**Hand-over after customer visit: left front brake caliper, small car**

The car maker needs a front disc brake caliper, complete with the part that holds it to the steering knuckle and guides the pads. Volume is 100,000 a year. A right-hand version will follow. It is a volume part for a cheap car: price comes first, ahead of mass where the two conflict.

**Fixed by the car**
- Knuckle: two M12 x 1.25 bolts from inboard, 130 mm apart, 44.5 mm from the wheel axis towards the caliper. Seat 23.5 mm inboard of the disc's inner face.
- Disc: 236 x 17 mm, middle of track at radius 96 mm.
- Pads: one outline for both sides, 16 mm thick, 10 mm of it lining, changed at 1 mm. Ears 12.3 mm high at both ends.
- Hose: M10 x 1 banjo bolt, flat sealing face at least 18 mm across.
- Seen from inboard with the wheel axis below, the caliper's upper left corner is highest on the car.

**Room**
- Radius from the wheel axis: 148 mm, or 160 mm from 50 mm inboard of the disc's inner face.
- 42 mm outboard of the disc.
- 110 mm inboard of it, pads worn, hose excluded.
- 185 mm wide.

**Performance**
- At least 18 kN clamp at 10 MPa, opening no more than 0.2 mm.
- No permanent set at 15 MPa proof.
- 6.2 kN drag on each pad when the wheel locks, in either direction.
- Frees the disc when the pedal is released, and takes up lining wear by itself.
- No more than 3.2 kg without pads.

**Life and service**
- Glycol brake fluid up to 150 °C; road salt, water and grit.
- Pads changed and air bled with ordinary spanners, without undoing the knuckle bolts.
- Delivered assembled and dry, with the hose port closed.

---

**1. Two load cases**

Pressure tries to open the caliper: 18 kN or more at 10 MPa, and half as much again at proof. Drag tries to tear the pads out sideways, with 6.2 kN each. The outer pad is the worse of the two. The middle of its plate lies 53.5 mm outboard of the knuckle face, so its moment is 6.2 x 53.5 = 332 N·m. I keep the two loads apart: a housing takes the clamp force and a carrier on the knuckle takes the drag.

**2. A cylinder on one side only**

A fixed caliper with a cylinder on each side needs no sliding housing. Behind the outer pad, however, only 42 - 16 = 26 mm is left. A piston there needs 9 mm of travel, about 18 mm of guided length when worn and a 6.5 mm floor, which is 33.5 mm. So there is one cylinder, inboard. Its housing slides, and two fingers pull the outer pad on.

**3. Bore and piston**

- A 48 mm bore gives 18.1 kN at 10 MPa, which leaves almost nothing for friction. I take 51 mm: π/4 x 51² x 10 = 20.4 kN.
- The cylinder's plain wall is thinnest beside the relief at the floor, between radii 26.5 and 31.5. Hoop stress there at 15 MPa is 15 x (31.5² + 26.5²)/(31.5² - 26.5²) = 88 MPa.
- Each lining wears 9 mm, so the piston must advance 18 mm. It has 20 mm, and at full stroke it still spans about 18 mm of bore.
- The piston is a steel cup, 50 mm long and 50.93 mm in diameter, with 0.07 mm clearance. Its weakest ring is behind the boot groove: 20,400/(π/4 x (43.5² - 39²)) = 70 MPa.
- Its closed end is dished, so fluid gets behind it even on the floor.

**4. Release without a spring**

An EPDM seal, 3.1 x 3.1 mm, grips the piston with 10% squeeze. Its groove has a 0.5 mm chamfer on the disc side. The advancing piston drags the rubber into the chamfer, and the rubber draws it back when pressure falls, by an estimated 0.15 mm. As linings wear, the piston slips through the seal to a new rest position.

**5. The jaw over the disc**

- The bridge's back follows the wheel at radius 143.5. It is about 15 mm thick in the middle, at the ends of a 20 x 26 mm window, and deeper at its sides. The fingers are 19 mm thick at their roots.
- Finger face to retracted piston is 50.5 mm. Two new pads and the disc take 49 mm.
- The fingers leave a circle of about 55 mm free, through which the boring tool and the piston pass.
- Aluminium is the real alternative. The housing would drop from 2.4 kg to about 1 kg and the unit to about 3 kg. It is 2.4 times less stiff, so it would use up the remaining room in the wheel, and it costs more. Price comes first, so the housing is ductile iron, although the unit then misses its mass limit.

**6. A path for the drag**

- The carrier is also ductile iron, with 20 mm thick legs on each side of the disc, joined over the rim. The legs start 2 mm from the disc. A worn-out pad keeps 5 mm of its 6 mm plate on them.
- All four slots are in line, 125 mm between their backs, so one pad outline fits everywhere and one broach stroke cuts them.
- The slot's lower back corner has a 3.8 mm radius, because the torque passes it. The upper one has 1.5 mm.
- The cross bar is only 7 mm thick, so the cylinder's mouth can pass over it.

**7. Two unequal pins**

The pins are 133 mm apart. Two close fits of 0.10 mm would accept only 0.10 mm of spacing error once the bolts are tight. I make one pin 9.9 mm and the other 9.6 mm in 10 mm bores, which accepts (0.10 + 0.40)/2 = 0.25 mm. The close pin guides. The loose one carries a rubber bush against rattle. The housing can slide 10 mm inboard as the pads wear, and 1 mm outboard, where the pins' shoulders meet cone seats. Bellows cover both pins and the piston.

**8. Pads that slide and don't rattle**

One clip of 0.4 mm stainless spring strip lines both slots of a side. The ear and two strip thicknesses take 12.3 + 0.8 = 13.1 mm of the 13.5 mm slot. A sprung hump takes up the rest. Claws hold the clip on the legs' outer faces, and nothing lies in the disc gap.

**9. Air out, hose in**

The inlet is tapped through the middle of the floor, beside two lugs that stop the banjo turning. A 3 mm passage leaves the high side of the bore for the bleeder's 118° cone seat. The housing casting is symmetric, with a second boss left undrilled, so the right-hand caliper can use the same pattern.

**10. Making 100,000 a year**

- *Housing:* sand cast with one core for pad gap, window and bore; milled in four set-ups; zinc plated. It needs draft, fillets and 1.5 mm of stock on machined faces.
- *Carrier:* sand cast with a core for the disc gap; faced, drilled and reamed in one set-up, so that both pin bores agree; slots broached; zinc plated.
- *Piston:* cold extruded, turned, ground and hard chromed. The cup needs an even wall and inner radii.
- *Pins and pin bolts:* cold headed. The pins' shanks are ground; the bolts' threads are rolled and the bolts hardened.
- *Bleeder:* turned from 8 mm hexagon bar, hardened and plated.
- *Clips:* progressive die. Bend radii stay at several strip thicknesses.
- *Seal, boots, bush, cap:* pressed in EPDM, which suits glycol fluid.
- *Boot ring and port plug:* bent stainless wire; moulded polyethylene.
- *Bought:* no finished parts. Pads, disc, banjo bolt and knuckle bolts come with the car.

**11. Putting it together**

1. Seat the seal in the bore and press the wetted piston in between the fingers.
2. Fit the piston boot and spring its wire ring into the outer bead.
3. Screw in the bleeder and leak test with air.
4. Push the clips into the carrier until their claws grip.
5. Stretch the bush onto the loose pin, fit the pin boots and push in the greased pins.
6. Set the housing on the pin heads and tighten both bolts to 30 N·m, holding each pin by its 14 mm flats.
7. Fit the bleeder cap and the port plug.

**12. Against the brief**

| Target | Verdict |
|---|---|
| Knuckle, disc, pad and hose interfaces | Met: M12 x 1.25 threads 130 mm apart, 44.5 mm from the axis, seat 23.5 mm from the disc; 2 mm free beside the disc, 2.5 mm over its rim; 13.5 mm slots for 12.3 mm ears; M10 x 1 in a face at least 19.7 mm across |
| Clamp 18 kN at 10 MPa | Met: 20.4 kN before seal friction |
| Opening 0.2 mm | To be tested; estimate 0.16 mm |
| No set at 15 MPa | To be tested; estimated peak 312 MPa against a yield of 400 |
| 6.2 kN drag a pad | To be tested; estimated peak 307 MPa in the inner slot's corner |
| Radius 148 / 160 mm | Met: 143.5 at the bridge, 152 at the bleeder cap |
| 42 mm outboard | Met: 38 mm with the housing against its stop |
| 110 mm inboard, worn | Met: 95.5 mm after the full 10 mm slide |
| Width 185 mm | Met: 168 mm |
| 9 mm wear a lining | Met: 20 mm piston travel, 10 mm slide |
| Release and self-adjustment | To be tested |
| Mass 3.2 kg | **Missed: 4.3 kg** |
| Fluid, heat, salt | To be tested |
| Pad change and bleeding | Spanners met: two 14 mm bolts, 8 mm bleeder. Full bleeding not shown: the passage leaves the bore about 68° left of its outermost point, so the car maker must give the caliper's tilt to settle whether air stays above it |
| Delivered assembled, port closed | Met |
| Price | Not costed |

The mass is the price of iron thick enough to stay under yield. The car maker must say whether 4.3 kg will do, or whether about 3 kg is worth the price of an aluminium housing, which must first be shown to be stiff and strong enough in the room left.

Both castings are of EN-GJS-500-14, a ductile iron with a yield of 400 MPa, which gives 400/312 = 1.28 at proof and 400/307 = 1.30 under drag. Grade 500-7, with 320 MPa, would leave only 320/312 = 1.03 and 320/307 = 1.04, which is too little for a brake. Even so, a test at 25 MPa or more would leave a set, as the peak would reach 312 x 25/15 = 520 MPa. The stronger iron may cost more, and its fatigue and burst strength have to be tested, as does its toughness in frost, because its high silicon makes it brittle in the cold. The bleeder is not baked after plating; I rely on its moderate hardness of 34 HRC.

Open points, not yet in the model below:
- The car maker's answer on mass: holds up release, since aluminium means a new housing.
- The caliper's tilt on the car, from the car maker: holds up release, since the bleeder's passage may have to move.

design.py (build123d, millimetres) builds the pieces and their assembly, and ends with product, the parts list, where each made piece names the folder of its shop programs. Its other words: bodies: what moves as one, the first standing still; joins: how the copies of a body hold; joints: a tree, each at 0 in the pose drawn; holds_by: the pair that keeps a setting, or hand, or load; flexible: thin and springy; stops: copies that meet at the end of a range; springs: their two ends; order: each copy with the way it comes from, and how far; show: about six seconds of the product at work; stands: false if it is held, hung or bolted down; mounted: what a wall, door or bench holds; comes_out: pulls right out; part_of: the larger machine; yearly: how many are made in a year; spec: the ratings, loads, sizes and flows of such a product.

FILE: design.py
from functools import cache
from math import cos, radians, sin, tan

from build123d import *


# Layout: the bore is the z axis, and the bridge lies toward +y.
DISC_D, DISC_T, DISC_Y, DISC_Z = 236, 17, -96, 45.5  # the car's disc: the piston pushes on the middle of its track
DISC_GAP, DISC_GAP_R = DISC_T + 4, DISC_D / 2 + 2.5
PAD_T, FLOAT_BACK = 16, 1  # a new pad with its shim; the housing can float outboard of it
PIN_X, PIN_Y = 66.5, 14
MOUNT_X, MOUNT_Y = 65, -51.5
STOCK = 1.5  # on cast faces that are machined
SEAT_ANGLE = 118  # the cone seats of bleeder and pins

# Housing: levels along the bore
FINGER_Z, MOUTH_Z, SPLIT_Z, FLOOR_Z, BACK_Z = 20.5, 74, 96, 121, 127.5
EAR_LOW, EAR_TOP, ARM_Z, YOKE_Z = 95, 105, 103.5, 107
RIB_Z, INLET_Z, LUG_Z, PAD_Z = 130.5, 133, 139.5, 116
# Housing: outside. Outlines are right halves at the parting, as corners (x, y, radius).
BARREL_R, BARREL_TOP_R, EAR_R, EAR_SEAT_R, INLET_R = 32.2, 31.3, 12.5, 9, 11
YOKE = [(20, 39.8, 60), (49, 33.5, 12), (66, 17, 0), (66, 7, 0)]
BRIDGE = [(36, 57, 0), (53, 26, 8), (53, 18.5, 6), (46.8, 7, 15), (42.3, -19.5, 4.5)]
FLANGE = [(0, -44.5, 37.5), (35.5, -20.3, 3), (36.2, 0, 10), (46, 8.5, 0), (46, 22, 0), (0, 35, 0)]
SKIRT = [(52, 98), (42, 98.5, 10), (33, 102, 8), (31, 111)]  # r, z, radius
RIB_W, RIB_END_R, INLET_FLATS = 30, 30.6, 20.6
PANEL, PANEL_Y, PANEL_DEEP = (24.5, 11), 19.5, 1
LUG, LUG_AT = (8.6, 13.3), (20.5, -13)  # they stop the hose's banjo turning
PAD, PAD_AT = (17, 14), (30, 17.5)  # clamping pads beside the barrel
BLEED_X, BLEED_Y, BLEED_Z = -24.5, 33.5, 120.5  # mouth of the bleeder's hole
BLEED_PORT = Location((BLEED_X, BLEED_Y, BLEED_Z), (-90, 0, 0))
BOSS_ROWS = [(36, 24.5, 7, 128.2), (20, 24.5, 7.8, 128.8), (8, 23, 7, 128), (0, 21, 5, 126)]  # y, x, radius, crown
# Housing: the side toward the disc
PAD_GAP = [(0, 38, 32), (24, 23, 8), (43, 17.2, 20), (60, 17.2, 0), (60, -60, 0)]  # the bridge's underside clears disc and boot
ROOT_R, MOUTH_R = 8, 8  # where the bridge meets fingers and cylinder
FINGER_GAP_R = 26  # the boring tool and the piston pass between the fingers
BRIDGE_R = 143.5  # the backs of fingers and bridge follow the wheel: r from the disc's axis, z, radius
BRIDGE_BACK = [(66, 19), (104, 0, 20), (133, 0, 10), (BRIDGE_R, 10, 10), (BRIDGE_R, 77, 20), (135, SPLIT_Z + 1)]
HAUNCH = [(56, 26, 0), (56, 14, 0)]  # tapers from the arms into the bridge
LAND_R, LAND_SLOPE = 114, 8  # the fingers' pad face ends in a relief at their roots
WINDOW, WINDOW_Z = (20, 26), DISC_Z
BORE, CORED_BORE, RELIEF_D = 51, 46, 53
SEAL_Z, SEAL_GROOVE_D, SEAL_GROOVE_W, ROLLBACK = 84, 56.5, 3.7, 0.5
BOOT_SEAT_D, BOOT_SEAT_Z, BOOT_GROOVE_D, BOOT_GROOVE_W, LEAD_IN = 63, 80, 65.6, SEAL_GROOVE_W, 0.4
INLET_D, INLET_PITCH = 10, 1  # M10 x 1 for a banjo bolt, right through the floor
BLEED_D, BLEED_PITCH, BLEED_TAP, BLEED_DRILL, PASSAGE_D, BLEED_PASSAGE = 7, 1, 9.5, 12, 3, 30  # M7 x 1
EAR_HOLE, SPOT_D, SEAT_SPOT_D = 8.5, 28, 20

# Carrier: levels
LEG_T, BAR_LOW, BAR_Z, MOUNT_Z, COLLAR_Z = 20, 63, 70, 77.5, 80.5
OUTER_LEG_Z, INNER_LEG_Z = DISC_Z - DISC_GAP / 2 - LEG_T, DISC_Z + DISC_GAP / 2
LEG_TOP = INNER_LEG_Z + LEG_T
# Carrier: outlines
PAD_SEAT = [(78, 25, 11), (56.5, 25, 10), (56.5, 7, 7), (65, -3.5, 3), (57, -5.5, 2.6), (57, -21.5, 1), (54.5, -21.5, 2), (51.5, -25, 2), (17, -25, 10)]
INNER_LEG = [(29, -47, 35), (50, -56.4, 20), (65, -73.5, 15), (84, -52.7, 18), (84, 0, 20), *PAD_SEAT, (0, -31, 30)]
OUTER_LEG = [(0, -29, 65), (36, -35, 30), (66, -35, 18), (84, -13, 15), (84, 0, 20), *PAD_SEAT, (0, -22.5, 60)]  # its tie bar clears the disc's hat
GATE, GATE_AT = (2, 22, 12), (83.2, -16)  # a flat on each side, where the riser is cut off
BAR_X, MOUNT_R, MOUNT_D, MOUNT_PITCH = 51, 13.2, 12, 1.25  # M12 x 1.25 for the knuckle's bolts
SLOT_X, SLOT_Y, SLOT_H = 62.5, -9.5, 13.5
SLOT = [(SLOT_X, SLOT_Y - SLOT_H, 3.8), (SLOT_X, SLOT_Y, 1.5)]  # the lower corner is well rounded, as the brake's torque passes it
PIN_BORE, PIN_PILOT, PIN_BORE_L, PIN_SEAT_D, PIN_SEAT_L = 10, 9.7, 50, 12.5, 4
PIN_BOSS_R, COLLAR_D, COLLAR_GROOVE_D, COLLAR_GROOVE_Z, BEAD_W = 10.4, 18, 15.3, LEG_TOP + 0.5, 2.5

# Piston, seal, boot and its ring
PISTON_D, PISTON_L, PISTON_Z, CUP_D, CUP_DEEP, CUP_R = 50.93, 50, DISC_Z + DISC_T / 2 + PAD_T, 39, 44, 3
NOSE_D, NOSE_L, PISTON_GROOVE_D, PISTON_GROOVE_W = 46, 9.5, 43.5, 3
PISTON_END = [(PISTON_D / 2 - 0.5, PISTON_L), (21.5, PISTON_L), (19.5, PISTON_L - 0.8), (0, PISTON_L - 0.8)]  # dished for the fluid
SEAL_W, SEAL_H, BOOT_T = 3.1, 3.1, 0.9
STRETCH, PISTON_STRETCH, SQUEEZE = 1.07, 1.035, 0.5  # beads are drawn at their free sizes: stretched over a shaft, squeezed into a bore
PISTON_FOLDS = [(23.9, 3.5), (23.9, -1.3), (25.6, -1.3), (25.6, 4.6), (27.3, 4.6), (27.3, -1.3), (29, -1.3), (29, 5.5), (31.5, 5.5)]  # r, z from the mouth
FOLD_R, BEAD_BORE = 0.8, 61.4
RING_R, RING_FREE_R, RING_WIRE, RING_ARC, RING_Z = 30.5, 35, 1.5, 345, BOOT_SEAT_Z - 2

# Pins, measured down from the ear
PIN_L, GUIDE_D, LOCK_D, VENT_FLATS = 62, 9.9, 9.6, 9.3
HEAD_D, HEAD_FLATS, HEAD_H, LIP_D, LIP_END, SHOULDER_D, SHOULDER_R = 17, 14, 6.5, 14, 10.5, 12, 0.8  # the flats take a plain 14 mm spanner
SHOULDER_END = EAR_LOW - COLLAR_Z + PIN_SEAT_L + (PIN_SEAT_D - SHOULDER_D) / 2 / tan(radians(SEAT_ANGLE / 2)) - FLOAT_BACK
PIN_TAP, PIN_DRILL = 12, 14
NECK_D, NECK_AT, NECK_L = 7, 46, 12
BUSH_D, BUSH_BORE, BUSH_L, FLUTES, FLUTE_R, FLUTE_DEEP = 10.3, 6.7, 11, 6, 1, 0.7
PIN_FOLDS = [(9.6, 1), (9.6, 2.9), (12, 2.9), (12, 4.8), (7.6, 4.8), (7.6, 6.6), (12, 6.6), (12, 8.4), (7.9, 8.4), (7.9, 10.5)]  # r, z from the collar's groove

# Pin bolt
BOLT_D, BOLT_PITCH, BOLT_L, BOLT_PLAIN = 8, 1.25, 20, 2  # M8 x 20
BOLT_AF, BOLT_H, BOLT_FLANGE_D, BOLT_FLANGE_H, DISH_D = 14, 9.5, 22, 3, 12.5
BOLT_HEAD = [(BOLT_FLANGE_D / 2, 0), (BOLT_FLANGE_D / 2, 1.6), (BOLT_AF / 2 + 1.2, BOLT_FLANGE_H), (BOLT_AF / 2 + 1.2, BOLT_H - 1.4),
             (BOLT_AF / 2, BOLT_H), (DISH_D / 2, BOLT_H), (DISH_D / 2 - 0.6, BOLT_H - 0.9), (0, BOLT_H - 0.9)]
BOLT_TURNS = (17, 10)

# Pad clip: middle lines of the strip, from the slot's upper back corner and the disc's middle plane. One clip lines both slots of a side.
CLIP_T, CLIP_R, LEG_FACE = 0.4, 1.8, DISC_GAP / 2 + LEG_T
CLIP_HALF, LOOP_END = LEG_FACE - 0.5, (-4, 4)
WEB_Y, ARM_W = 22, 7  # two arms and a web join its halves over the disc's rim
HEEL, HUMP = (-0.2, -13.75), (-11, -12.25)  # drawn free: a 12.3 mm pad ear presses the hump 0.5 down, and the heel onto the slot's floor
CLIP_PATH = [(-7.5, 28), (-7.5, 16), (-0.9, 9.4), (-0.9, 5.3), (-9, 5.3), (-9, -0.2), (-0.2, -0.2), HEEL, HUMP, (-13.1, -13.6)]
CLIP_PATH_R = [3.7 if corner == HEEL else 2.6 for corner in CLIP_PATH[1:-1]]  # hard strip cracks at a tighter bend along its grain
OPENING_W, OPENING_Y, OPENING_X = 13, -9.4, -7.2  # it leaves two narrow springs to carry each hump
# Fingers on the clip's outer edges: height over the strip, z from the leg's face
CLAW_PATH, CLAW_Y, CLAW_W = [(0, -0.5), (0, 1.6), (2.9, 1.6), (5.6, -0.8), (7.2, 0.1)], -3.4, 4  # drawn free, 0.6 into the leg
SLIT_W, SLIT_L = 0.6, 5  # they lengthen the claw's spring to take up the casting's scatter
TAB_PATH, TAB_X, TAB_W = [(0, -0.5), (0, 1.7), (2.8, 1.7)], -5.7, 2.4
RAMP_PATH, RAMP_AT, RAMP_W = [(0, -0.5), (0, 1.3), (1.4, 4.8)], 7.2, 2.6  # it leads the pad's ear up onto the hump

# Bleeder, from the rim of its seat; cap, from the top of the hexagon; plug, from the inlet face
HEX_FROM, HEX_TO, BLEEDER_AF = 16.5, 21, 8
SEAT_D, STEM_D, TIP_D, THREAD_FROM, BLEEDER_L = BLEED_D - BLEED_PITCH, 5.4, 2.4, 4.5, 30
BLEEDER_STEM = [*[(d / 2, (d - SEAT_D) / 2 / tan(radians(SEAT_ANGLE / 2))) for d in (TIP_D, STEM_D)], (STEM_D / 2, THREAD_FROM - 0.8),
                (BLEED_D / 2, THREAD_FROM), (BLEED_D / 2, HEX_FROM), (BLEEDER_AF / 2, HEX_FROM), (BLEEDER_AF / 2 + 0.7, HEX_FROM + 0.4)]
NIPPLE = [(2.5, HEX_TO), (2.5, 24), (3.25, 25), (3.25, 26.5), (2.5, BLEEDER_L)]
BLEEDER_TOP = [(BLEEDER_AF / 2 + 0.7, HEX_TO - 0.4), (BLEEDER_AF / 2, HEX_TO), *NIPPLE]
BLEEDER_BORE, BLEEDER_BORE_END, CROSS_D, CROSS_Z = 2.5, 1.5, 1.5, 2.5
CAP_OUT = [(5.2, 0), (5.2, 1.6), (5.7, 2), (5.7, 3), (5.4, 3.3), (5.7, 3.6), (5.6, 5.5), (4.9, 9.8), (4.7, 10.6, 0.7), (0, 10.6)]
CAP_IN = [(0, 9.3), (2.5, 9.3), (3.2, 5.5), (3.2, 4), (2.75, 3.2), (2.75, 1.2), (3.5, 0)]
PLUG_D, PLUG_T = 14.6, 1.3
PLUG_L, PLUG_BODY_D, PLUG_RIBS, PLUG_RIB_W = 7.5, 8.8, 8, 1.2  # the body passes the thread's crests, which bite into the ribs


def outline(half):
    """A face that is symmetric about the y axis, from the corners (x, y, radius) of its right half."""
    corners = half + [(-x, y, r) for x, y, r in reversed(half) if x]
    with BuildSketch(mode=Mode.PRIVATE) as plan:
        Polygon([(x, y) for x, y, _ in corners], align=None)
        for x, y, r in corners:
            if r:
                fillet(plan.vertices().sort_by_distance((x, y, 0))[0], r)
    return plan.sketch


def drafted(plan, foot, end, angle, edge=0):
    """The plan, drawn from one level to another with draft, its far edge rounded."""
    with BuildPart(mode=Mode.PRIVATE) as body:
        extrude(Pos(Z=foot) * plan, amount=abs(end - foot), dir=(0, 0, end - foot))
        draft(body.faces().filter_by(Axis.Z, reverse=True), Plane((0, 0, foot), z_dir=(0, 0, end - foot)), angle)
        if edge:
            fillet(level(body.edges(), end), edge)
    return body.part


def rounded(size, at, radius):
    with BuildSketch(mode=Mode.PRIVATE) as plan, Locations(at):
        RectangleRounded(*size, radius)
    return plan.sketch


def disc(radius, at=(0, 0)):
    with BuildSketch(mode=Mode.PRIVATE) as plan, Locations(at):
        Circle(radius)
    return plan.sketch


def strip(path, radius, thickness):
    """The section of a thin wall along a path with round corners."""
    with BuildSketch(mode=Mode.PRIVATE) as section:
        with BuildLine():
            FilletPolyline(path, radius=radius)
        trace(line_width=thickness)
    return section.sketch


def turned(profile):
    """A body of revolution about z, from corners (r, z) or (r, z, radius)."""
    with BuildPart(mode=Mode.PRIVATE) as body:
        with BuildSketch(Plane.XZ):
            Polygon([corner[:2] for corner in profile], align=None)
            for r, z, radius in (corner for corner in profile if len(corner) == 3):
                fillet(vertices().sort_by_distance((r, z, 0))[0], radius)
        revolve(axis=Axis.Z)
    return body.part


def ring(outside, low, high, inside=0):
    return turned([(inside / 2, low), (outside / 2, low), (outside / 2, high), (inside / 2, high)])


def point(d, angle=140):
    """The length of a drill's point."""
    return d / 2 / tan(radians(angle / 2))


def drilled(d, depth, angle=140):
    """A hole down from z = 0 that ends in the drill's point."""
    return turned([(0, 0), (d / 2, 0), (d / 2, -depth), (0, -depth - point(d, angle))])


def tapped(d, pitch, tap, drill, angle=140):
    return ring(d, -tap, 0) + drilled(round(d - pitch, 1), drill, angle)


def pair(body):
    return [body, body.mirror(Plane.YZ)]


def level(edges, z):
    return [e for e in edges if abs(e.bounding_box().min.Z - z) + e.bounding_box().size.Z < 0.02]


def above(edges, z):
    return [e for e in edges if e.bounding_box().max.Z > z + 0.5]


def yoke():
    """Both arms with their ears, and the shoulder of the bridge between them."""
    with BuildPart(mode=Mode.PRIVATE) as part:
        add(drafted(outline(YOKE), SPLIT_Z, YOKE_Z + 3, 3))
        with BuildSketch(Plane.XZ):
            add(outline([(90, SPLIT_Z, 0), (90, ARM_Z, 0), (48, ARM_Z, 20), (28, YOKE_Z, 20)]))
        extrude(amount=60, both=True, mode=Mode.INTERSECT)
        fillet([e for e in part.edges() if e.bounding_box().min.Z > SPLIT_Z + 1 and e.bounding_box().size.X > 1], 2.5)
        add(pair(drafted(disc(EAR_R, (PIN_X, PIN_Y)), SPLIT_Z, EAR_TOP + STOCK, 3, 1)))
        fillet(above(part.edges(Select.NEW), SPLIT_Z), 1.5)
    return part.part


def bleeder_boss():
    """A round-backed ridge that fades into the cylinder's end."""
    with BuildPart(mode=Mode.PRIVATE) as part:
        for y, x, r, crown in BOSS_ROWS:
            z = crown - r + r * sin(radians(2))
            top = r * cos(radians(2))
            foot = top + (z - SPLIT_Z) * tan(radians(2))
            with BuildSketch(Plane.XZ.offset(-y)):
                with BuildLine():
                    ThreePointArc((x - top, z), (x, crown), (x + top, z))
                    Polyline((x + top, z), (x + foot, SPLIT_Z), (x - foot, SPLIT_Z), (x - top, z))
                make_face()
        loft()
        split(bisect_by=Plane((0, BLEED_Y, BLEED_Z), z_dir=(0, 1, 0.025)), keep=Keep.BOTTOM)
        fillet(above(part.faces().sort_by(Axis.Y)[-1].edges(), SPLIT_Z), 2)
    return part.part


def skirt():
    """The hollow sweep from the barrel out to the flange round its mouth."""
    with BuildPart(mode=Mode.PRIVATE) as part:
        add(drafted(outline(FLANGE), SPLIT_Z, PAD_Z, 3))
        add(turned([(0, SPLIT_Z - 1), (SKIRT[0][0], SPLIT_Z - 1), *SKIRT, (0, SKIRT[-1][1])]), mode=Mode.INTERSECT)
        fillet([e for e in part.edges(Select.NEW) if e.center().Y < 5], 1.5)
    return part.part


def cylinder_end():
    """The housing above its parting."""
    with BuildPart(mode=Mode.PRIVATE) as part:
        add(turned([(0, SPLIT_Z), (BARREL_R, SPLIT_Z), (BARREL_TOP_R, BACK_Z, 4.5), (0, BACK_Z)]))
        add(pair(bleeder_boss()))
        fillet(above(part.edges(Select.NEW), SPLIT_Z), 2.5)
        with BuildSketch(mode=Mode.PRIVATE) as rib:
            with Locations((0, RIB_W / 2)):
                SlotCenterToCenter(RIB_W, RIB_W, rotation=90)
            Circle(RIB_END_R, mode=Mode.INTERSECT)
            fillet([v for v in rib.vertices() if v.Y > PANEL_Y and abs(v.X) > 1], 3)
        add(drafted(rib.sketch, BACK_Z - 8, RIB_Z, 5, 1.5))
        fillet(part.edges(Select.NEW), 1.5)
        add(drafted(disc(INLET_R) & rounded((INLET_FLATS, RIB_W), (0, 0), 1), RIB_Z, INLET_Z + STOCK, 10))
        fillet(level(part.edges(Select.LAST), RIB_Z), 1.4)
        add(drafted(rounded(PANEL, (0, PANEL_Y), 0.6), RIB_Z, RIB_Z - PANEL_DEEP, 15), mode=Mode.SUBTRACT)
        add(pair(drafted(rounded(LUG, LUG_AT, 3.9), BACK_Z - 8, LUG_Z, 3, 1)))
        fillet(part.edges(Select.NEW), 2)
        add(pair(drafted(rounded(PAD, PAD_AT, 5), SPLIT_Z, PAD_Z, 2, 4)))
        fillet(above(part.edges(Select.NEW), SPLIT_Z), 2)
        add(yoke())
        fillet(above(part.edges(Select.NEW), SPLIT_Z), 2)
        add(skirt())
    return part.part


def about_disc(profile):
    """A body of revolution about the disc's axis."""
    return turned([(0, profile[0][1]), *profile, (0, profile[-1][1])]).moved(Pos(0, DISC_Y))


def bridge():
    """The housing below its parting: the cylinder's mouth, the bridge and two fingers."""
    with BuildPart(mode=Mode.PRIVATE) as part:
        with BuildSketch(mode=Mode.PRIVATE) as plan:
            add(outline(BRIDGE))
            Circle(FINGER_GAP_R, mode=Mode.SUBTRACT)
            fillet([v for v in plan.vertices().group_by(Axis.Y)[0] if abs(v.X) < FINGER_GAP_R], 4)
        add(drafted(plan.sketch, SPLIT_Z, -1, 1.1))
        add(about_disc(BRIDGE_BACK), mode=Mode.INTERSECT)
        fillet([e for e in part.edges(Select.NEW) if e.center().Z < SPLIT_Z - 0.1], 2.5)
        extrude(Pos(Z=WINDOW_Z) * outline(PAD_GAP), amount=SPLIT_Z, dir=(0, 0, 1), mode=Mode.SUBTRACT)
        add([drafted(outline(FLANGE), SPLIT_Z, MOUTH_Z - MOUTH_R, 1.5), drafted(outline(HAUNCH), SPLIT_Z, SPLIT_Z - 8, 35)])
        gap = extrude(Pos(Z=FINGER_Z - STOCK) * outline(PAD_GAP), amount=MOUTH_Z - FINGER_Z + STOCK, dir=(0, 0, 1), mode=Mode.PRIVATE)
        gap = gap.fillet(ROOT_R, level(gap.edges(), FINGER_Z - STOCK))
        gap = gap.fillet(MOUTH_R, level(gap.edges(), MOUTH_Z))
        land = about_disc([(LAND_R + LAND_SLOPE, FINGER_Z - 3 * STOCK), (LAND_R - LAND_SLOPE, FINGER_Z + STOCK)])
        add(gap - land, mode=Mode.SUBTRACT)
        with BuildSketch(Plane.XZ), Locations((0, WINDOW_Z)):
            RectangleRounded(*WINDOW, 8)
        extrude(amount=-50, mode=Mode.SUBTRACT)
        add(pair(drafted(disc(EAR_SEAT_R, (PIN_X, PIN_Y)), SPLIT_Z, EAR_LOW - STOCK, 10)))
    return part.part


@cache
def housing_casting():
    with BuildPart(mode=Mode.PRIVATE) as part:
        add([cylinder_end(), bridge()])
        add(drafted(disc(CORED_BORE / 2 + 0.7), MOUTH_Z - 1, FLOOR_Z - STOCK, 1, 2), mode=Mode.SUBTRACT)
    return part.part

def make_housing():
    r, seal_r, seat_r, bead_r = BORE / 2, SEAL_GROOVE_D / 2, BOOT_SEAT_D / 2, BOOT_GROOVE_D / 2
    with BuildPart() as part:
        add(housing_casting())
        add(turned([  # boot seat, bore, seal groove with its roll-back chamfer, and the relief that the air leaves by
            (0, MOUTH_Z - MOUTH_R), (seat_r, MOUTH_Z - MOUTH_R), (seat_r, BOOT_SEAT_Z - BOOT_GROOVE_W), (bead_r, BOOT_SEAT_Z - BOOT_GROOVE_W), (bead_r, BOOT_SEAT_Z),
            (r + LEAD_IN, BOOT_SEAT_Z), (r, BOOT_SEAT_Z + LEAD_IN / tan(radians(30))),
            (r, SEAL_Z - ROLLBACK), (r + ROLLBACK, SEAL_Z), (seal_r, SEAL_Z), (seal_r, SEAL_Z + SEAL_GROOVE_W), (r, SEAL_Z + SEAL_GROOVE_W),
            (r, FLOOR_Z - SEAL_GROOVE_W), (RELIEF_D / 2, FLOOR_Z - SEAL_GROOVE_W), (RELIEF_D / 2, FLOOR_Z), (0, FLOOR_Z)]), mode=Mode.SUBTRACT)
        add(about_disc([(LAND_R, FINGER_Z), (LAND_R, FINGER_Z + 2 * STOCK)]), mode=Mode.SUBTRACT)
        with Locations((-PIN_X, PIN_Y), (PIN_X, PIN_Y)):
            add([ring(SPOT_D, EAR_TOP, EAR_TOP + 2 * STOCK), ring(SEAT_SPOT_D, EAR_LOW - 2 * STOCK, EAR_LOW), ring(EAR_HOLE, EAR_LOW, EAR_TOP)], mode=Mode.SUBTRACT)
        with Locations((0, 0, INLET_Z)):
            add([ring(SPOT_D, 0, 2 * STOCK), ring(INLET_D, FLOOR_Z - INLET_Z, 0)], mode=Mode.SUBTRACT)
        with Locations(BLEED_PORT):
            add([tapped(BLEED_D, BLEED_PITCH, BLEED_TAP, BLEED_DRILL, SEAT_ANGLE), ring(BLEED_D, 0, 1), drilled(PASSAGE_D, BLEED_PASSAGE)], mode=Mode.SUBTRACT)
    return part.part

@cache
def carrier_casting():
    with BuildPart(mode=Mode.PRIVATE) as inner:
        add(drafted(outline(INNER_LEG), INNER_LEG_Z, LEG_TOP + 1, 2))
        with BuildSketch(Plane.XZ):  # the cross bar is thinner than the legs
            add(outline([(BAR_X, BAR_Z, 2), (BAR_X + 2.5, LEG_TOP, 2), (90, LEG_TOP, 0), (90, COLLAR_Z, 0)]))
            add(outline([(BAR_X + 1, INNER_LEG_Z - 1, 0), (BAR_X - 5, BAR_LOW, 4)]))
        extrude(amount=80, both=True, mode=Mode.SUBTRACT)
        fillet([e for e in inner.edges(Select.NEW) if e.center().Z > BAR_LOW + 1], 1.2)
        add(pair(drafted(disc(MOUNT_R, (MOUNT_X, MOUNT_Y)), BAR_Z - 2, MOUNT_Z + STOCK, 2)))
        fillet(inner.edges(Select.NEW), 1.2)
        add(pair(drafted(disc(PIN_BOSS_R, (PIN_X, PIN_Y)), INNER_LEG_Z, COLLAR_Z + STOCK, 1.5)))
    with BuildPart(mode=Mode.PRIVATE) as part:
        add(drafted(outline(OUTER_LEG), INNER_LEG_Z, OUTER_LEG_Z, 1.2, 1.5))
        add(about_disc([(DISC_GAP_R, OUTER_LEG_Z + LEG_T, 3), (DISC_GAP_R, INNER_LEG_Z, 3)]), mode=Mode.SUBTRACT)
        add(inner.part)
        with Locations((-GATE_AT[0], GATE_AT[1], INNER_LEG_Z), (*GATE_AT, INNER_LEG_Z)):
            Box(*GATE, align=(Align.CENTER, Align.CENTER, Align.MIN))
    return part.part


def make_carrier():
    with BuildPart() as part:
        add(carrier_casting())
        extrude(outline(SLOT), amount=COLLAR_Z, dir=(0, 0, 1), mode=Mode.SUBTRACT)
        with Locations((-MOUNT_X, MOUNT_Y, MOUNT_Z), (MOUNT_X, MOUNT_Y, MOUNT_Z)):
            add(ring(SPOT_D, 0, 2 * STOCK), mode=Mode.SUBTRACT)
            CounterSinkHole(MOUNT_D / 2, MOUNT_D / 2 + 1, counter_sink_angle=90)
        with Locations((-PIN_X, PIN_Y, COLLAR_Z), (PIN_X, PIN_Y, COLLAR_Z)):  # the seat's cone stops the pin and leads its bush in
            add([ring(SPOT_D, 0, 2 * STOCK), drilled(PIN_SEAT_D, PIN_SEAT_L, SEAT_ANGLE), ring(PIN_BORE, -PIN_BORE_L, 0), drilled(PIN_PILOT, PIN_BORE_L + 1)], mode=Mode.SUBTRACT)
        with Locations((-PIN_X, PIN_Y), (PIN_X, PIN_Y)):
            add([ring(SPOT_D, COLLAR_GROOVE_Z, COLLAR_Z, COLLAR_D), ring(SPOT_D, COLLAR_GROOVE_Z, COLLAR_GROOVE_Z + BEAD_W, COLLAR_GROOVE_D)], mode=Mode.SUBTRACT)
    return part.part


def make_piston():
    r, nose = PISTON_D / 2, NOSE_D / 2
    with BuildPart() as part:
        add(turned([(0, CUP_DEEP), (CUP_D / 2, CUP_DEEP, CUP_R), (CUP_D / 2, 0), (nose - 0.5, 0), (nose, 0.5), (nose, NOSE_L),
                    (r - 0.5, NOSE_L), (r, NOSE_L + 0.5), (r, PISTON_L - 1.2), *PISTON_END]))
        add(ring(BORE, NOSE_L - PISTON_GROOVE_W, NOSE_L, PISTON_GROOVE_D), mode=Mode.SUBTRACT)
    return part.part


def make_piston_seal():
    """Rectangular in section, and drawn at its free size: the piston squeezes it by 10%."""
    with BuildPart() as part:
        add(ring(SEAL_GROOVE_D, 0, SEAL_H, SEAL_GROOVE_D - 2 * SEAL_W))
    return part.part


def make_piston_boot():
    lip, bead = PISTON_Z + NOSE_L - MOUTH_Z, BOOT_SEAT_Z - MOUTH_Z
    with BuildPart() as part:
        with BuildSketch(Plane.XZ):
            add(strip(PISTON_FOLDS, FOLD_R, BOOT_T))
        revolve(axis=Axis.Z)
        add(ring(2 * PISTON_FOLDS[0][0] + BOOT_T, lip - PISTON_GROOVE_W, lip, PISTON_GROOVE_D / PISTON_STRETCH))
        add(ring(BOOT_GROOVE_D + SQUEEZE, bead - BOOT_GROOVE_W, bead, BEAD_BORE))
        with Locations((0, 0, RING_Z - MOUTH_Z)):
            Torus(RING_R, RING_WIRE / 2, mode=Mode.SUBTRACT)
    return part.part


def make_boot_ring():
    """An open wire ring, drawn as fitted: it springs outward and locks the boot's bead in the housing's groove."""
    with BuildPart() as part:
        with BuildSketch(Plane.XZ), Locations((RING_R, 0)):
            Circle(RING_WIRE / 2)
        revolve(axis=Axis.Z, revolution_arc=RING_ARC)
    return part.part


def pin(shank):
    """What both pins share: a head with spanner flats, a groove for the boot, a shoulder and a tapped hole."""
    r = shank / 2
    with BuildPart(mode=Mode.PRIVATE) as part:
        add(turned([(0, 0), (HEAD_D / 2, 0, 0.4), (HEAD_D / 2, -HEAD_H), (LIP_D / 2, -HEAD_H), (LIP_D / 2, -LIP_END), (SHOULDER_D / 2, -LIP_END - 1),
                    (SHOULDER_D / 2, -SHOULDER_END), (r, -SHOULDER_END, SHOULDER_R), (r, 1.5 - PIN_L), (r - 0.8, -PIN_L), (0, -PIN_L)]))
        Box(HEAD_FLATS, 2 * HEAD_D, 3 * PIN_L, mode=Mode.INTERSECT)
        add([ring(HEAD_D, -HEAD_H - BEAD_W, -HEAD_H, SHOULDER_D), tapped(BOLT_D, BOLT_PITCH, PIN_TAP, PIN_DRILL)], mode=Mode.SUBTRACT)
    return part.part


def make_guide_pin():
    with BuildPart() as part:
        add(pin(GUIDE_D))
        with BuildSketch(Plane.XY.offset(-PIN_L)):  # two flats let air and grease past
            Circle(SHOULDER_D)
            Rectangle(VENT_FLATS, SHOULDER_D, mode=Mode.SUBTRACT)
        extrude(amount=PIN_L - SHOULDER_END - SHOULDER_R, mode=Mode.SUBTRACT)
    return part.part


def make_lock_pin():
    with BuildPart() as part:
        add(pin(LOCK_D))
        add(ring(SHOULDER_D, -NECK_AT - NECK_L, -NECK_AT, NECK_D), mode=Mode.SUBTRACT)
    return part.part


def make_damping_bush():
    """Drawn at its free size: stretched onto the pin's neck, and squeezed by the bore."""
    r = BUSH_D / 2
    with BuildPart() as part:
        add(turned([(BUSH_BORE / 2, 0), (r - 0.5, 0), (r, 1), (r, BUSH_L - 1), (r - 0.5, BUSH_L), (BUSH_BORE / 2, BUSH_L)]))
        with BuildSketch(), PolarLocations(r - FLUTE_DEEP + FLUTE_R, FLUTES):  # flutes let air and grease past
            Circle(FLUTE_R)
        extrude(amount=BUSH_L, mode=Mode.SUBTRACT)
    return part.part


def make_pin_boot():
    top = EAR_LOW - HEAD_H - COLLAR_GROOVE_Z
    with BuildPart() as part:
        with BuildSketch(Plane.XZ):
            add(strip(PIN_FOLDS, FOLD_R, BOOT_T))
        revolve(axis=Axis.Z)
        add(ring(2 * PIN_FOLDS[0][0] + BOOT_T, 0, BEAD_W, COLLAR_GROOVE_D / STRETCH))
        add(ring(2 * PIN_FOLDS[-1][0] + BOOT_T, top - BEAD_W, top, SHOULDER_D / STRETCH))
    return part.part


def make_pin_bolt():
    r = BOLT_D / 2
    with BuildPart() as part:
        add(turned([(0, -BOLT_L), (r - 0.9, -BOLT_L), (r, 0.9 - BOLT_L), (r, 0, 0.2), *BOLT_HEAD]))
        with BuildSketch(Plane.XY.offset(BOLT_FLANGE_H)):
            Circle(BOLT_FLANGE_D)
            RegularPolygon(BOLT_AF / 2, 6, major_radius=False, mode=Mode.SUBTRACT)
        extrude(amount=BOLT_H, mode=Mode.SUBTRACT)
    return part.part


def finger(path, foot, way, width):
    """A finger on the clip's edge. It begins at foot, is so wide along way, and bends to the left of it."""
    way = Vector(way).normalized()
    plane = Plane((*foot, LEG_FACE), x_dir=(-way.Y, way.X, 0), z_dir=way)
    return extrude(plane * strip(path, CLIP_R, CLIP_T), amount=width, dir=way, mode=Mode.PRIVATE)


def make_pad_clip():
    leg = (Vector(HUMP) - Vector(HEEL)).normalized()
    with BuildPart() as part:
        extrude(strip(CLIP_PATH, CLIP_PATH_R, CLIP_T), amount=CLIP_HALF, dir=(0, 0, 1))
        with Locations((0, WEB_Y)):
            Box(50, 50, DISC_GAP, align=(Align.CENTER, Align.MAX, Align.CENTER), mode=Mode.SUBTRACT)
        with Locations((*LOOP_END, DISC_GAP / 2 + ARM_W), (LOOP_END[0] - 10, LOOP_END[1] + 4, DISC_GAP / 2 + ARM_W)):
            Box(50, 50, LEG_T, align=Align.MIN, mode=Mode.SUBTRACT)
        with Locations((OPENING_X, OPENING_Y, (DISC_GAP / 2 + CLIP_HALF) / 2)):
            Box(10, 10, OPENING_W, align=(Align.MIN, Align.MAX, Align.CENTER), mode=Mode.SUBTRACT)
        with Locations(*[(0, y, CLIP_HALF) for y in (CLAW_Y + SLIT_W / 2, CLAW_Y - CLAW_W - SLIT_W / 2)]):
            Box(2, SLIT_W, 2 * SLIT_L, mode=Mode.SUBTRACT)
        add(finger(CLAW_PATH, (-CLIP_T / 2, CLAW_Y), (0, -1), CLAW_W))
        add(finger(TAB_PATH, (TAB_X, -CLIP_T / 2), (1, 0), TAB_W))
        add(finger(RAMP_PATH, tuple(Vector(HEEL) + RAMP_AT * leg)[:2], leg, RAMP_W))
        mirror(about=Plane.XY)
    return part.part


def make_bleeder():
    with BuildPart() as part:
        add(turned([(0, BLEEDER_STEM[0][1]), *BLEEDER_STEM, *BLEEDER_TOP, (0, BLEEDER_L)]))
        with BuildSketch():
            RegularPolygon(BLEEDER_AF / 2, 6, major_radius=False)
        extrude(amount=BLEEDER_L + 1, both=True, mode=Mode.INTERSECT)
        with Locations((0, 0, BLEEDER_L)):
            add(drilled(BLEEDER_BORE, BLEEDER_L - BLEEDER_BORE_END), mode=Mode.SUBTRACT)
        with Locations(Location((0, 0, CROSS_Z), (-90, 0, 0))):  # through one wall only, so that the stem bears the tightening
            add(ring(CROSS_D, 0, BLEED_D), mode=Mode.SUBTRACT)
    return part.part


def make_bleeder_cap():
    with BuildPart() as part:
        add(turned(CAP_OUT + CAP_IN))
    return part.part


def make_inlet_plug():
    r = INLET_D / 2
    with BuildPart() as part:
        with BuildSketch(mode=Mode.PRIVATE) as ribbed:
            Circle(PLUG_BODY_D / 2)
            with PolarLocations(r - 0.5, PLUG_RIBS):
                Rectangle(2, PLUG_RIB_W)
            fillet([v for v in ribbed.vertices() if v.center().length < r - 0.5], 0.4)
        add([drafted(ribbed.sketch, 0, -PLUG_L, 1.5), ring(PLUG_D, 0, PLUG_T)])
        add(turned([(0, -PLUG_L), (r - 1, -PLUG_L, 0.8), (r + 0.05, -2.9), (r + 0.05, 0), (PLUG_D / 2, 0), (PLUG_D / 2, PLUG_T, 0.5),
                    (r - 0.5, PLUG_T), (r - 1.5, PLUG_T - 1), (r - 1.8, PLUG_T - PLUG_L, 1), (0, PLUG_T - PLUG_L)]), mode=Mode.INTERSECT)
    return part.part


if __name__ == "__main__":
    clip, boot, bolt = make_pad_clip(), make_pin_boot(), make_pin_bolt()
    assembly = Compound(children=[
        Location() * make_carrier(),  # Carrier-1
        Location() * make_housing(),  # Housing-1
        Location((0, 0, PISTON_Z)) * make_piston(),  # Piston-1
        Location((0, 0, SEAL_Z)) * make_piston_seal(),  # Piston seal-1
        Location((0, 0, MOUTH_Z)) * make_piston_boot(),  # Piston boot-1
        Location((0, 0, RING_Z)) * make_boot_ring(),  # Boot ring-1
        Location((-PIN_X, PIN_Y, EAR_LOW)) * make_guide_pin(),  # Guide pin-1
        Location((PIN_X, PIN_Y, EAR_LOW)) * make_lock_pin(),  # Lock pin-1
        Location((PIN_X, PIN_Y, EAR_LOW - NECK_AT - (NECK_L + BUSH_L) / 2)) * make_damping_bush(),  # Damping bush-1
        *[Location((x, PIN_Y, COLLAR_GROOVE_Z)) * boot for x in (-PIN_X, PIN_X)],  # Pin boot
        *[Location((x, PIN_Y, EAR_TOP), turn) * bolt for x, turn in zip((-PIN_X, PIN_X), BOLT_TURNS)],  # Pin bolt
        *[Location((side * SLOT_X, SLOT_Y, DISC_Z), (0, 90 - 90 * side, 0)) * clip for side in (-1, 1)],  # Pad clip
        BLEED_PORT * Location((0, 0, -BLEED_DRILL)) * make_bleeder(),  # Bleeder-1
        BLEED_PORT * Location((0, 0, HEX_TO - BLEED_DRILL)) * make_bleeder_cap(),  # Bleeder cap-1
        Location((0, 0, INLET_Z)) * make_inlet_plug(),  # Inlet plug-1
    ])

IRON = {"material": "ductile iron", "finish": "zinc steel"}  # grade EN-GJS-500-14
EPDM = {"material": "rubber EPDM", "finish": "black rubber"}
PIN = {"material": "cold-heading steel C10C", "finish": "zinc steel",
       "threads": [{"male": False, "d": BOLT_D, "pitch": BOLT_PITCH, "from": [0, 0, 0], "to": [0, 0, -PIN_TAP]}]}
PISTON_REST = FLOOR_Z - PISTON_Z - PISTON_L
UP, DOWN, OUT = [0, 0, 1], [0, 0, -1], [0, 1, 0]

product = {
    "name": "Floating front brake caliper with carrier",
    "yearly": 100000,
    "part_of": "car's front disc brake",
    "stands": False,
    "mounted": ["Carrier-1"],
    "pieces": {
        "Carrier": {"folder": "carrier", **IRON, "threads": [
            {"male": False, "d": MOUNT_D, "pitch": MOUNT_PITCH, "from": [x, MOUNT_Y, MOUNT_Z], "to": [x, MOUNT_Y, INNER_LEG_Z]} for x in (-MOUNT_X, MOUNT_X)]},
        "Housing": {"folder": "housing", **IRON, "threads": [
            {"male": False, "d": INLET_D, "pitch": INLET_PITCH, "from": [0, 0, INLET_Z], "to": [0, 0, FLOOR_Z]},
            {"male": False, "d": BLEED_D, "pitch": BLEED_PITCH, "from": [BLEED_X, BLEED_Y, BLEED_Z], "to": [BLEED_X, BLEED_Y - BLEED_TAP, BLEED_Z]}]},
        "Piston": {"folder": "piston", "material": "cold-heading steel C10C", "finish": "chrome"},
        "Piston seal": {"folder": "piston_seal", **EPDM},
        "Piston boot": {"folder": "piston_boot", **EPDM},
        "Boot ring": {"folder": "boot_ring", "material": "stainless spring steel 301", "finish": "stainless steel", "flexible": True},
        "Guide pin": {"folder": "guide_pin", **PIN},
        "Lock pin": {"folder": "lock_pin", **PIN},
        "Damping bush": {"folder": "damping_bush", **EPDM},
        "Pin boot": {"folder": "pin_boot", **EPDM},
        "Pin bolt": {"folder": "pin_bolt", "material": "bolt steel 23MnB4", "finish": "zinc steel", "threads": [
            {"male": True, "d": BOLT_D, "pitch": BOLT_PITCH, "from": [0, 0, -BOLT_L], "to": [0, 0, -BOLT_PLAIN]}]},
        "Pad clip": {"folder": "pad_clip", "material": "stainless spring steel 301", "finish": "stainless steel", "flexible": True},
        "Bleeder": {"folder": "bleeder", "material": "alloy steel 42CrMo4", "finish": "zinc steel", "threads": [
            {"male": True, "d": BLEED_D, "pitch": BLEED_PITCH, "from": [0, 0, THREAD_FROM - 1], "to": [0, 0, HEX_FROM - 2]}]},
        "Bleeder cap": {"folder": "bleeder_cap", **EPDM},
        "Inlet plug": {"folder": "inlet_plug", "material": "LDPE", "finish": "#c9b814 plastic"},
    },
    "bodies": {
        "carrier": ["Carrier-1", "Pin boot-1", "Pin boot-2", "Pad clip-1", "Pad clip-2"],
        "housing": ["Housing-1", "Piston seal-1", "Piston boot-1", "Boot ring-1", "Guide pin-1", "Lock pin-1", "Damping bush-1", "Pin bolt-1", "Pin bolt-2", "Inlet plug-1"],
        "piston": ["Piston-1"],
        "bleeder": ["Bleeder-1", "Bleeder cap-1"],
    },

    "joins": [
        *[[f"Pad clip-{n}", "Carrier-1", "clamp"] for n in (1, 2)],  # its two sprung claws grip the outer faces of both legs
        ["Piston boot-1", "Piston-1", "snap"],  # its lip is stretched into the groove; all other beads sit in their grooves likewise
        ["Boot ring-1", "Piston boot-1", "snap"],
        ["Damping bush-1", "Lock pin-1", "snap"],
        ["Bleeder cap-1", "Bleeder-1", "snap"],
        ["Inlet plug-1", "Housing-1", "press"],
    ],
    "joints": [
        # The car's pads and disc end the stroke; without them the pins pull right out
        {"name": "float", "type": "slide", "on": "carrier", "moves": "housing", "at": [-PIN_X, PIN_Y, COLLAR_Z], "axis": UP, "range": [-FLOAT_BACK, 10], "holds_by": "load"},
        # The seal holds the piston and draws it back 0.15; the pad ends the stroke, or pressure would push it right out
        {"name": "piston", "type": "slide", "on": "housing", "moves": "piston", "at": [0, 0, SEAL_Z], "axis": DOWN, "range": [-PISTON_REST, 20], "holds_by": "load"},
        {"name": "bleed", "type": "screw", "on": "housing", "moves": "bleeder", "at": [BLEED_X, BLEED_Y, BLEED_Z], "axis": OUT, "pitch": BLEED_PITCH, "range": [0, 9 * 360], "comes_out": True},
    ],
    "stops": [
        {"joint": "float", "at": -FLOAT_BACK, "between": ["Guide pin-1", "Carrier-1"]},
        {"joint": "piston", "at": -PISTON_REST, "between": ["Piston-1", "Housing-1"]},
        {"joint": "bleed", "at": 0, "between": ["Bleeder-1", "Housing-1"]},
    ],
    "springs": [  # bellows, not springs: they unfold between their beads and return nothing
        {"copy": "Piston boot-1", "from": ["housing", [0, 0, BOOT_SEAT_Z]], "to": ["piston", [0, 0, PISTON_Z + NOSE_L - PISTON_GROOVE_W]]},
        *[{"copy": f"Pin boot-{n}", "from": ["carrier", [x, PIN_Y, COLLAR_GROOVE_Z]], "to": ["housing", [x, PIN_Y, EAR_LOW - HEAD_H]]} for n, x in ((1, -PIN_X), (2, PIN_X))],
    ],

    "order": [  # seal, boots and ring are folded or stretched into their grooves, and the bush over the pin's tip
        {"put": ["Carrier-1"]},
        {"put": ["Pad clip-1"], "from": [1, 0, 0], "travel": 20},
        {"put": ["Pad clip-2"], "from": [-1, 0, 0], "travel": 20},
        {"put": ["Pin boot-1", "Pin boot-2"], "from": UP, "travel": 15},
        {"put": ["Guide pin-1"], "from": UP, "travel": 65},
        {"group": "lock pin", "steps": [{"put": ["Lock pin-1"]}, {"put": ["Damping bush-1"], "from": DOWN, "travel": 20}]},
        {"put": ["@lock pin"], "from": UP, "travel": 65},
        {"group": "cylinder", "steps": [
            {"put": ["Housing-1"]},
            {"put": ["Piston seal-1"], "path": [[0, 0, -40], [0, -80, 0]]},
            {"put": ["Piston-1"], "from": DOWN, "travel": 125},
            {"put": ["Piston boot-1"], "path": [[0, 0, -30], [0, -80, 0]]},
            {"put": ["Boot ring-1"], "path": [[0, 0, -30], [0, -80, 0]]},
            {"put": ["Bleeder-1"], "from": OUT, "travel": 20},
        ]},
        {"put": ["@cylinder"], "from": OUT, "travel": 80},
        {"put": ["Pin bolt-1", "Pin bolt-2"], "from": UP, "travel": 25},
        {"put": ["Bleeder cap-1"], "from": OUT, "travel": 15},
        {"put": ["Inlet plug-1"], "from": UP, "travel": 15},
    ],
    "spec": {
        "size": [168, 119, 140],
        "grams": 4300,
        "mates": [["Housing-1", "M10x1"], ["Carrier-1", "M12x1.25"], ["Carrier-1", "holes 130"]],
        "loads": [{"in": "Housing-1", "bar": 100},  # and each pad's drag when the wheel locks
                  *[{"on": "Pad clip-2", "newtons": 6200, "way": [1, 0, 0], "at": [SLOT_X, SLOT_Y - SLOT_H / 2, z + LEG_T / 2]} for z in (INNER_LEG_Z, OUTER_LEG_Z)]],
        "flows": [{"of": "brake fluid", "bar": 100, "in": [0, 0, INLET_Z - PLUG_L - 1], "out": [BLEED_X, BLEED_Y + HEX_TO - BLEED_DRILL, BLEED_Z],
                   "open": {"bleed": 360}, "shut": {"bleed": 0}, "bore": 1}],
    },
    "show": [
        {"move": {"bleed": 180}, "seconds": 0.8},
        {"move": {"bleed": 0}, "seconds": 0.8},
        {"move": {"piston": 20, "float": 10}, "seconds": 2.5},
        {"move": {"piston": 0, "float": 0}, "seconds": 2},
    ],
}
